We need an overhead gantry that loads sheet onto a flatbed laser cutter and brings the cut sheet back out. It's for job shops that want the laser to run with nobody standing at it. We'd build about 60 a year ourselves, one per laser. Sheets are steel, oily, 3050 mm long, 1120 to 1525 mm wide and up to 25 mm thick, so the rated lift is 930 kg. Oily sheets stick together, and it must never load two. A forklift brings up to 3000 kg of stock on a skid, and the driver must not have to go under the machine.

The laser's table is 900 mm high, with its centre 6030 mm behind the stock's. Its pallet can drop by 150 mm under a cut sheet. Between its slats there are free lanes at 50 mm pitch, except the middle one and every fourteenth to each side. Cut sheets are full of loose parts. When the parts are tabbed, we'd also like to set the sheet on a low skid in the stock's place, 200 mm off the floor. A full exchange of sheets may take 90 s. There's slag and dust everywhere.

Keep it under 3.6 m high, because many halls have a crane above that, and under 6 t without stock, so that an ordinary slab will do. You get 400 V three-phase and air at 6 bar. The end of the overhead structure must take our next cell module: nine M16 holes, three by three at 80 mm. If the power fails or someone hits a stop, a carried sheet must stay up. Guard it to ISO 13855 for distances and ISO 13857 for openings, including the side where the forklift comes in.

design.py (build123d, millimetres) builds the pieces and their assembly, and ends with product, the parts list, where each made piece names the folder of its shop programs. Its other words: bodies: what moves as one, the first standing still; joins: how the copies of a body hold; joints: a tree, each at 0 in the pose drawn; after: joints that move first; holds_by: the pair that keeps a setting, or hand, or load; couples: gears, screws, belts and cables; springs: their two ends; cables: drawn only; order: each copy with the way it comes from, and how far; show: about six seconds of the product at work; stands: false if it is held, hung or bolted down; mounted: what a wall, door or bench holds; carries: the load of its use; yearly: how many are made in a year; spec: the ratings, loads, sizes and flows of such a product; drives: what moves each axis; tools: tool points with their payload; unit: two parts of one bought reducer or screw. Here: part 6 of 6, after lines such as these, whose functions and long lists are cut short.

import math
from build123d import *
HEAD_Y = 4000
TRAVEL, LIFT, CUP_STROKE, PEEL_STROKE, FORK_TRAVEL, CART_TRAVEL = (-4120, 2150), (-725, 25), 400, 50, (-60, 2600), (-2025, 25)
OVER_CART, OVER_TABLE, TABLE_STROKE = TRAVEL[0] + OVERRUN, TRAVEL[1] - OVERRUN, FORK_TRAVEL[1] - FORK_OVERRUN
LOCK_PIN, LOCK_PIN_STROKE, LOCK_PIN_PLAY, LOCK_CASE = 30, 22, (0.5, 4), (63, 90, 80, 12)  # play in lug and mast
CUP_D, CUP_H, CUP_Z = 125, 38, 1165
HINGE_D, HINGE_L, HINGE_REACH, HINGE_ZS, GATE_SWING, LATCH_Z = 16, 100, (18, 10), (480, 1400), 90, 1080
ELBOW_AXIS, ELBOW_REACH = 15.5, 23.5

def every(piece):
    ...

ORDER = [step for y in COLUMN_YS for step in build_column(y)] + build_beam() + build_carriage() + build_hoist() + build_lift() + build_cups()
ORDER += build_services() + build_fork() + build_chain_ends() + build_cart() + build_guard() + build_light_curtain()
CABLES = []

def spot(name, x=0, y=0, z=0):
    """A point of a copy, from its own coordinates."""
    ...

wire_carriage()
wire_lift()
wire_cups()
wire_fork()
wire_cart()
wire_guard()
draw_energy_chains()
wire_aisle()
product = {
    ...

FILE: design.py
    "drives": [
        {"joint": "travel", "by": ["Servo-1", "Servo rotor-1"], "rated": 3000, "peak": 5700, "speed": 500, "brake": True},  # 7.2 N m x 20 x 0.95 on a 45 radius; the peak is the reducer's 260 N m
        {"joint": "lift", "by": ["Hoist gearmotor-1", "Hoist gearmotor shaft-1"], "rated": 22500, "peak": 33000, "speed": 150, "brake": True},  # 24.4 N m x 60 x 0.95 on a 61 radius
        {"joint": "cup slide", "by": ["Cylinder-1", "Cylinder rod-1"], "rated": 18000, "peak": 21000, "speed": 100, "brake": True},  # rod side, 6 and 7 bar
        {"joint": "peel", "by": ["Peel cylinder-1", "Peel cylinder rod-1"], "rated": 525, "peak": 525, "speed": 100},  # at its regulator's 3 bar: it stalls before its cup lets go
        {"joint": "lock pin", "by": ["Lock case-1", "Lock pin-1"], "rated": 600, "peak": 720, "speed": 100},  # 6 and 7 bar, less its spring
        {"joint": "fork", "by": ["Fork gearmotor-1", "Fork gearmotor shaft-1"], "rated": 3100, "peak": 4700, "speed": 200, "brake": True},  # 4.2 N m x 40 x 0.85 on a 45 radius
        {"joint": "cart", "by": ["Cart gearmotor-1", "Cart gearmotor shaft-1"], "rated": 2200, "peak": 3300, "speed": 135, "brake": True},  # 2.25 N m x 100 x 0.8 on an 80 radius
    ],
    "tools": [{"on": "Middle yoke-1", "at": [0, HEAD_Y, CUP_Z], "payload_kg": 930}],
    # Rails, from the cabinet's three plugs at the inlet box: 400 V three-phase, 16 A, fused in the cabinet; 24 V DC, 4 A. Air, 6 bar and 1.5 m3/min, enters at the air unit's G1/2.
    # Servo: 5 A amplifier (15 A peak) in the cabinet; power cable 4 x 1.5 + brake pair; feedback cable for the encoder; an overtravel switch at each end to its limit inputs.
    # Every stop of the carriage, an emergency stop too, is a ramp of 1.25 m/s2 before the brake drops, so that an oiled sheet stays on the cups.
    # If the mains fail, a buffer module in the cabinet keeps the 24 V up for 1 s, and the braking carriage feeds the servo's amplifier through the ramp.
    # Hoist motor: 8.5 A inverter (13 A peak) in the cabinet; cable 4 x 2.5 + brake pair from a brake contactor; encoder and geared limit switch in a cable of their own.
    # Fork motor: 2 A field inverter on the fork beam, with brake output; supply 4 x 1.5 and a control cable with safe torque off; encoder and both end switches to its inputs.
    # Cart motor: 1.3 A inverter in the cabinet; cable 4 x 1.5 + brake and limit pairs in an energy chain. The cart creeps in until the cart switch sees its leg.
    # Lift valves (up, down, rod lock, lock pin), both reed switches and the pin's switches: 24 V and field bus to the valve island on the cross plate, and on to the head board.
    # Head board: 24 V, fused 2 A; feeds four ejectors, the head's three coils (peel up, peel down, jet), the feeler and the thickness gauge, and gathers their signals.
    # The ejectors' coils get their plus through a relay that only the feeler can pull in: whatever the controller does, a sheet is let go only where the head has landed.
    # Five stop buttons, the gate switch and the light curtain: two channels each to the safety relay, which takes the torque off all four motors and drops brakes, rod lock and lock pin;
    # the vacuum stays on. The gate unlocks only with the head empty and the lock pin in.
    # Air: air unit, reservoir, lift valves, head valves, ejectors. The ejectors suck when their coils are dead; a bare cup's flow valve shuts by itself.
    # The cup frame sinks by its weight and 0.2 bar until the cups' springs carry it. The 28 cups hold 24 kN, 2.6 times the rated sheet.
    # Light curtain: 24 V, 0.3 A, by a cable each to sender and receiver; the receiver's carries its two OSSD outputs. It is never muted: the cart's whole run lies behind it.
    # Once it is broken, nothing restarts until the field is clear and reset is pressed at the aisle's control station, whose cable also carries its stop and the cart's request.
    # Air unit: its pressure switch to an input. Each motor cable carries an earth core from the inlet box's stud.
    "cables": CABLES,  # the links of the four energy chains are drawn as bands among the cables
    "order": ORDER,
    "show": [
        {"move": {"gate": -GATE_SWING, "lock pin": LOCK_PIN_STROKE}, "seconds": 0.5},
        {"move": {"cart": sum(CART_TRAVEL) / 2, "travel": OVER_CART / 2, "fork": TABLE_STROKE}, "seconds": 1.2},
        {"move": {"cart": 0, "travel": OVER_CART}, "seconds": 1.2},
        {"move": {"lift": -115, "cup slide": -149}, "seconds": 0.7},
        {"move": {"peel": PEEL_STROKE}, "seconds": 0.3},
        {"move": {"lift": 0, "cup slide": 0, "peel": 0, "fork": 0}, "seconds": 0.9},
        {"move": {"travel": OVER_TABLE}, "seconds": 1.6},
        {"move": {"lift": -115, "cup slide": -149}, "seconds": 0.7},
        {"move": {"lift": 0, "cup slide": 0}, "seconds": 0.5},
    ],
    "stands": False,
    "mounted": [name for piece in ("Foot", "Floor plate", "Stop plate", "Post foot", "Cable cover") for name in every(piece)] + ["Energy chain end-3", "Narrow chain end-4"],  # by the site's floor anchors, which are not drawn
    "carries": [{"on": every("Cup"), "newtons": 9120}, {"on": every("Tine"), "newtons": 9120}, {"on": every("Bearer"), "newtons": 29400}],  # a 25 mm sheet of 930 kg; 3000 kg of stock
    "spec": {"grams": 4620000,  # an estimate: 3600 kg for the handler, 1020 kg for track, floor rails and fence
             "volts": 400,
             "flows": [{"of": "air", "bar": 0.8, "in": list(spot(cup, z=-25)), "out": list(spot(elbow, ELBOW_REACH - 3, 0, ELBOW_AXIS)), "bore": 5}
                       for cup, elbow in ((every("Cup")[k], every("Elbow")[k]) for k in (0, -1))]},
}
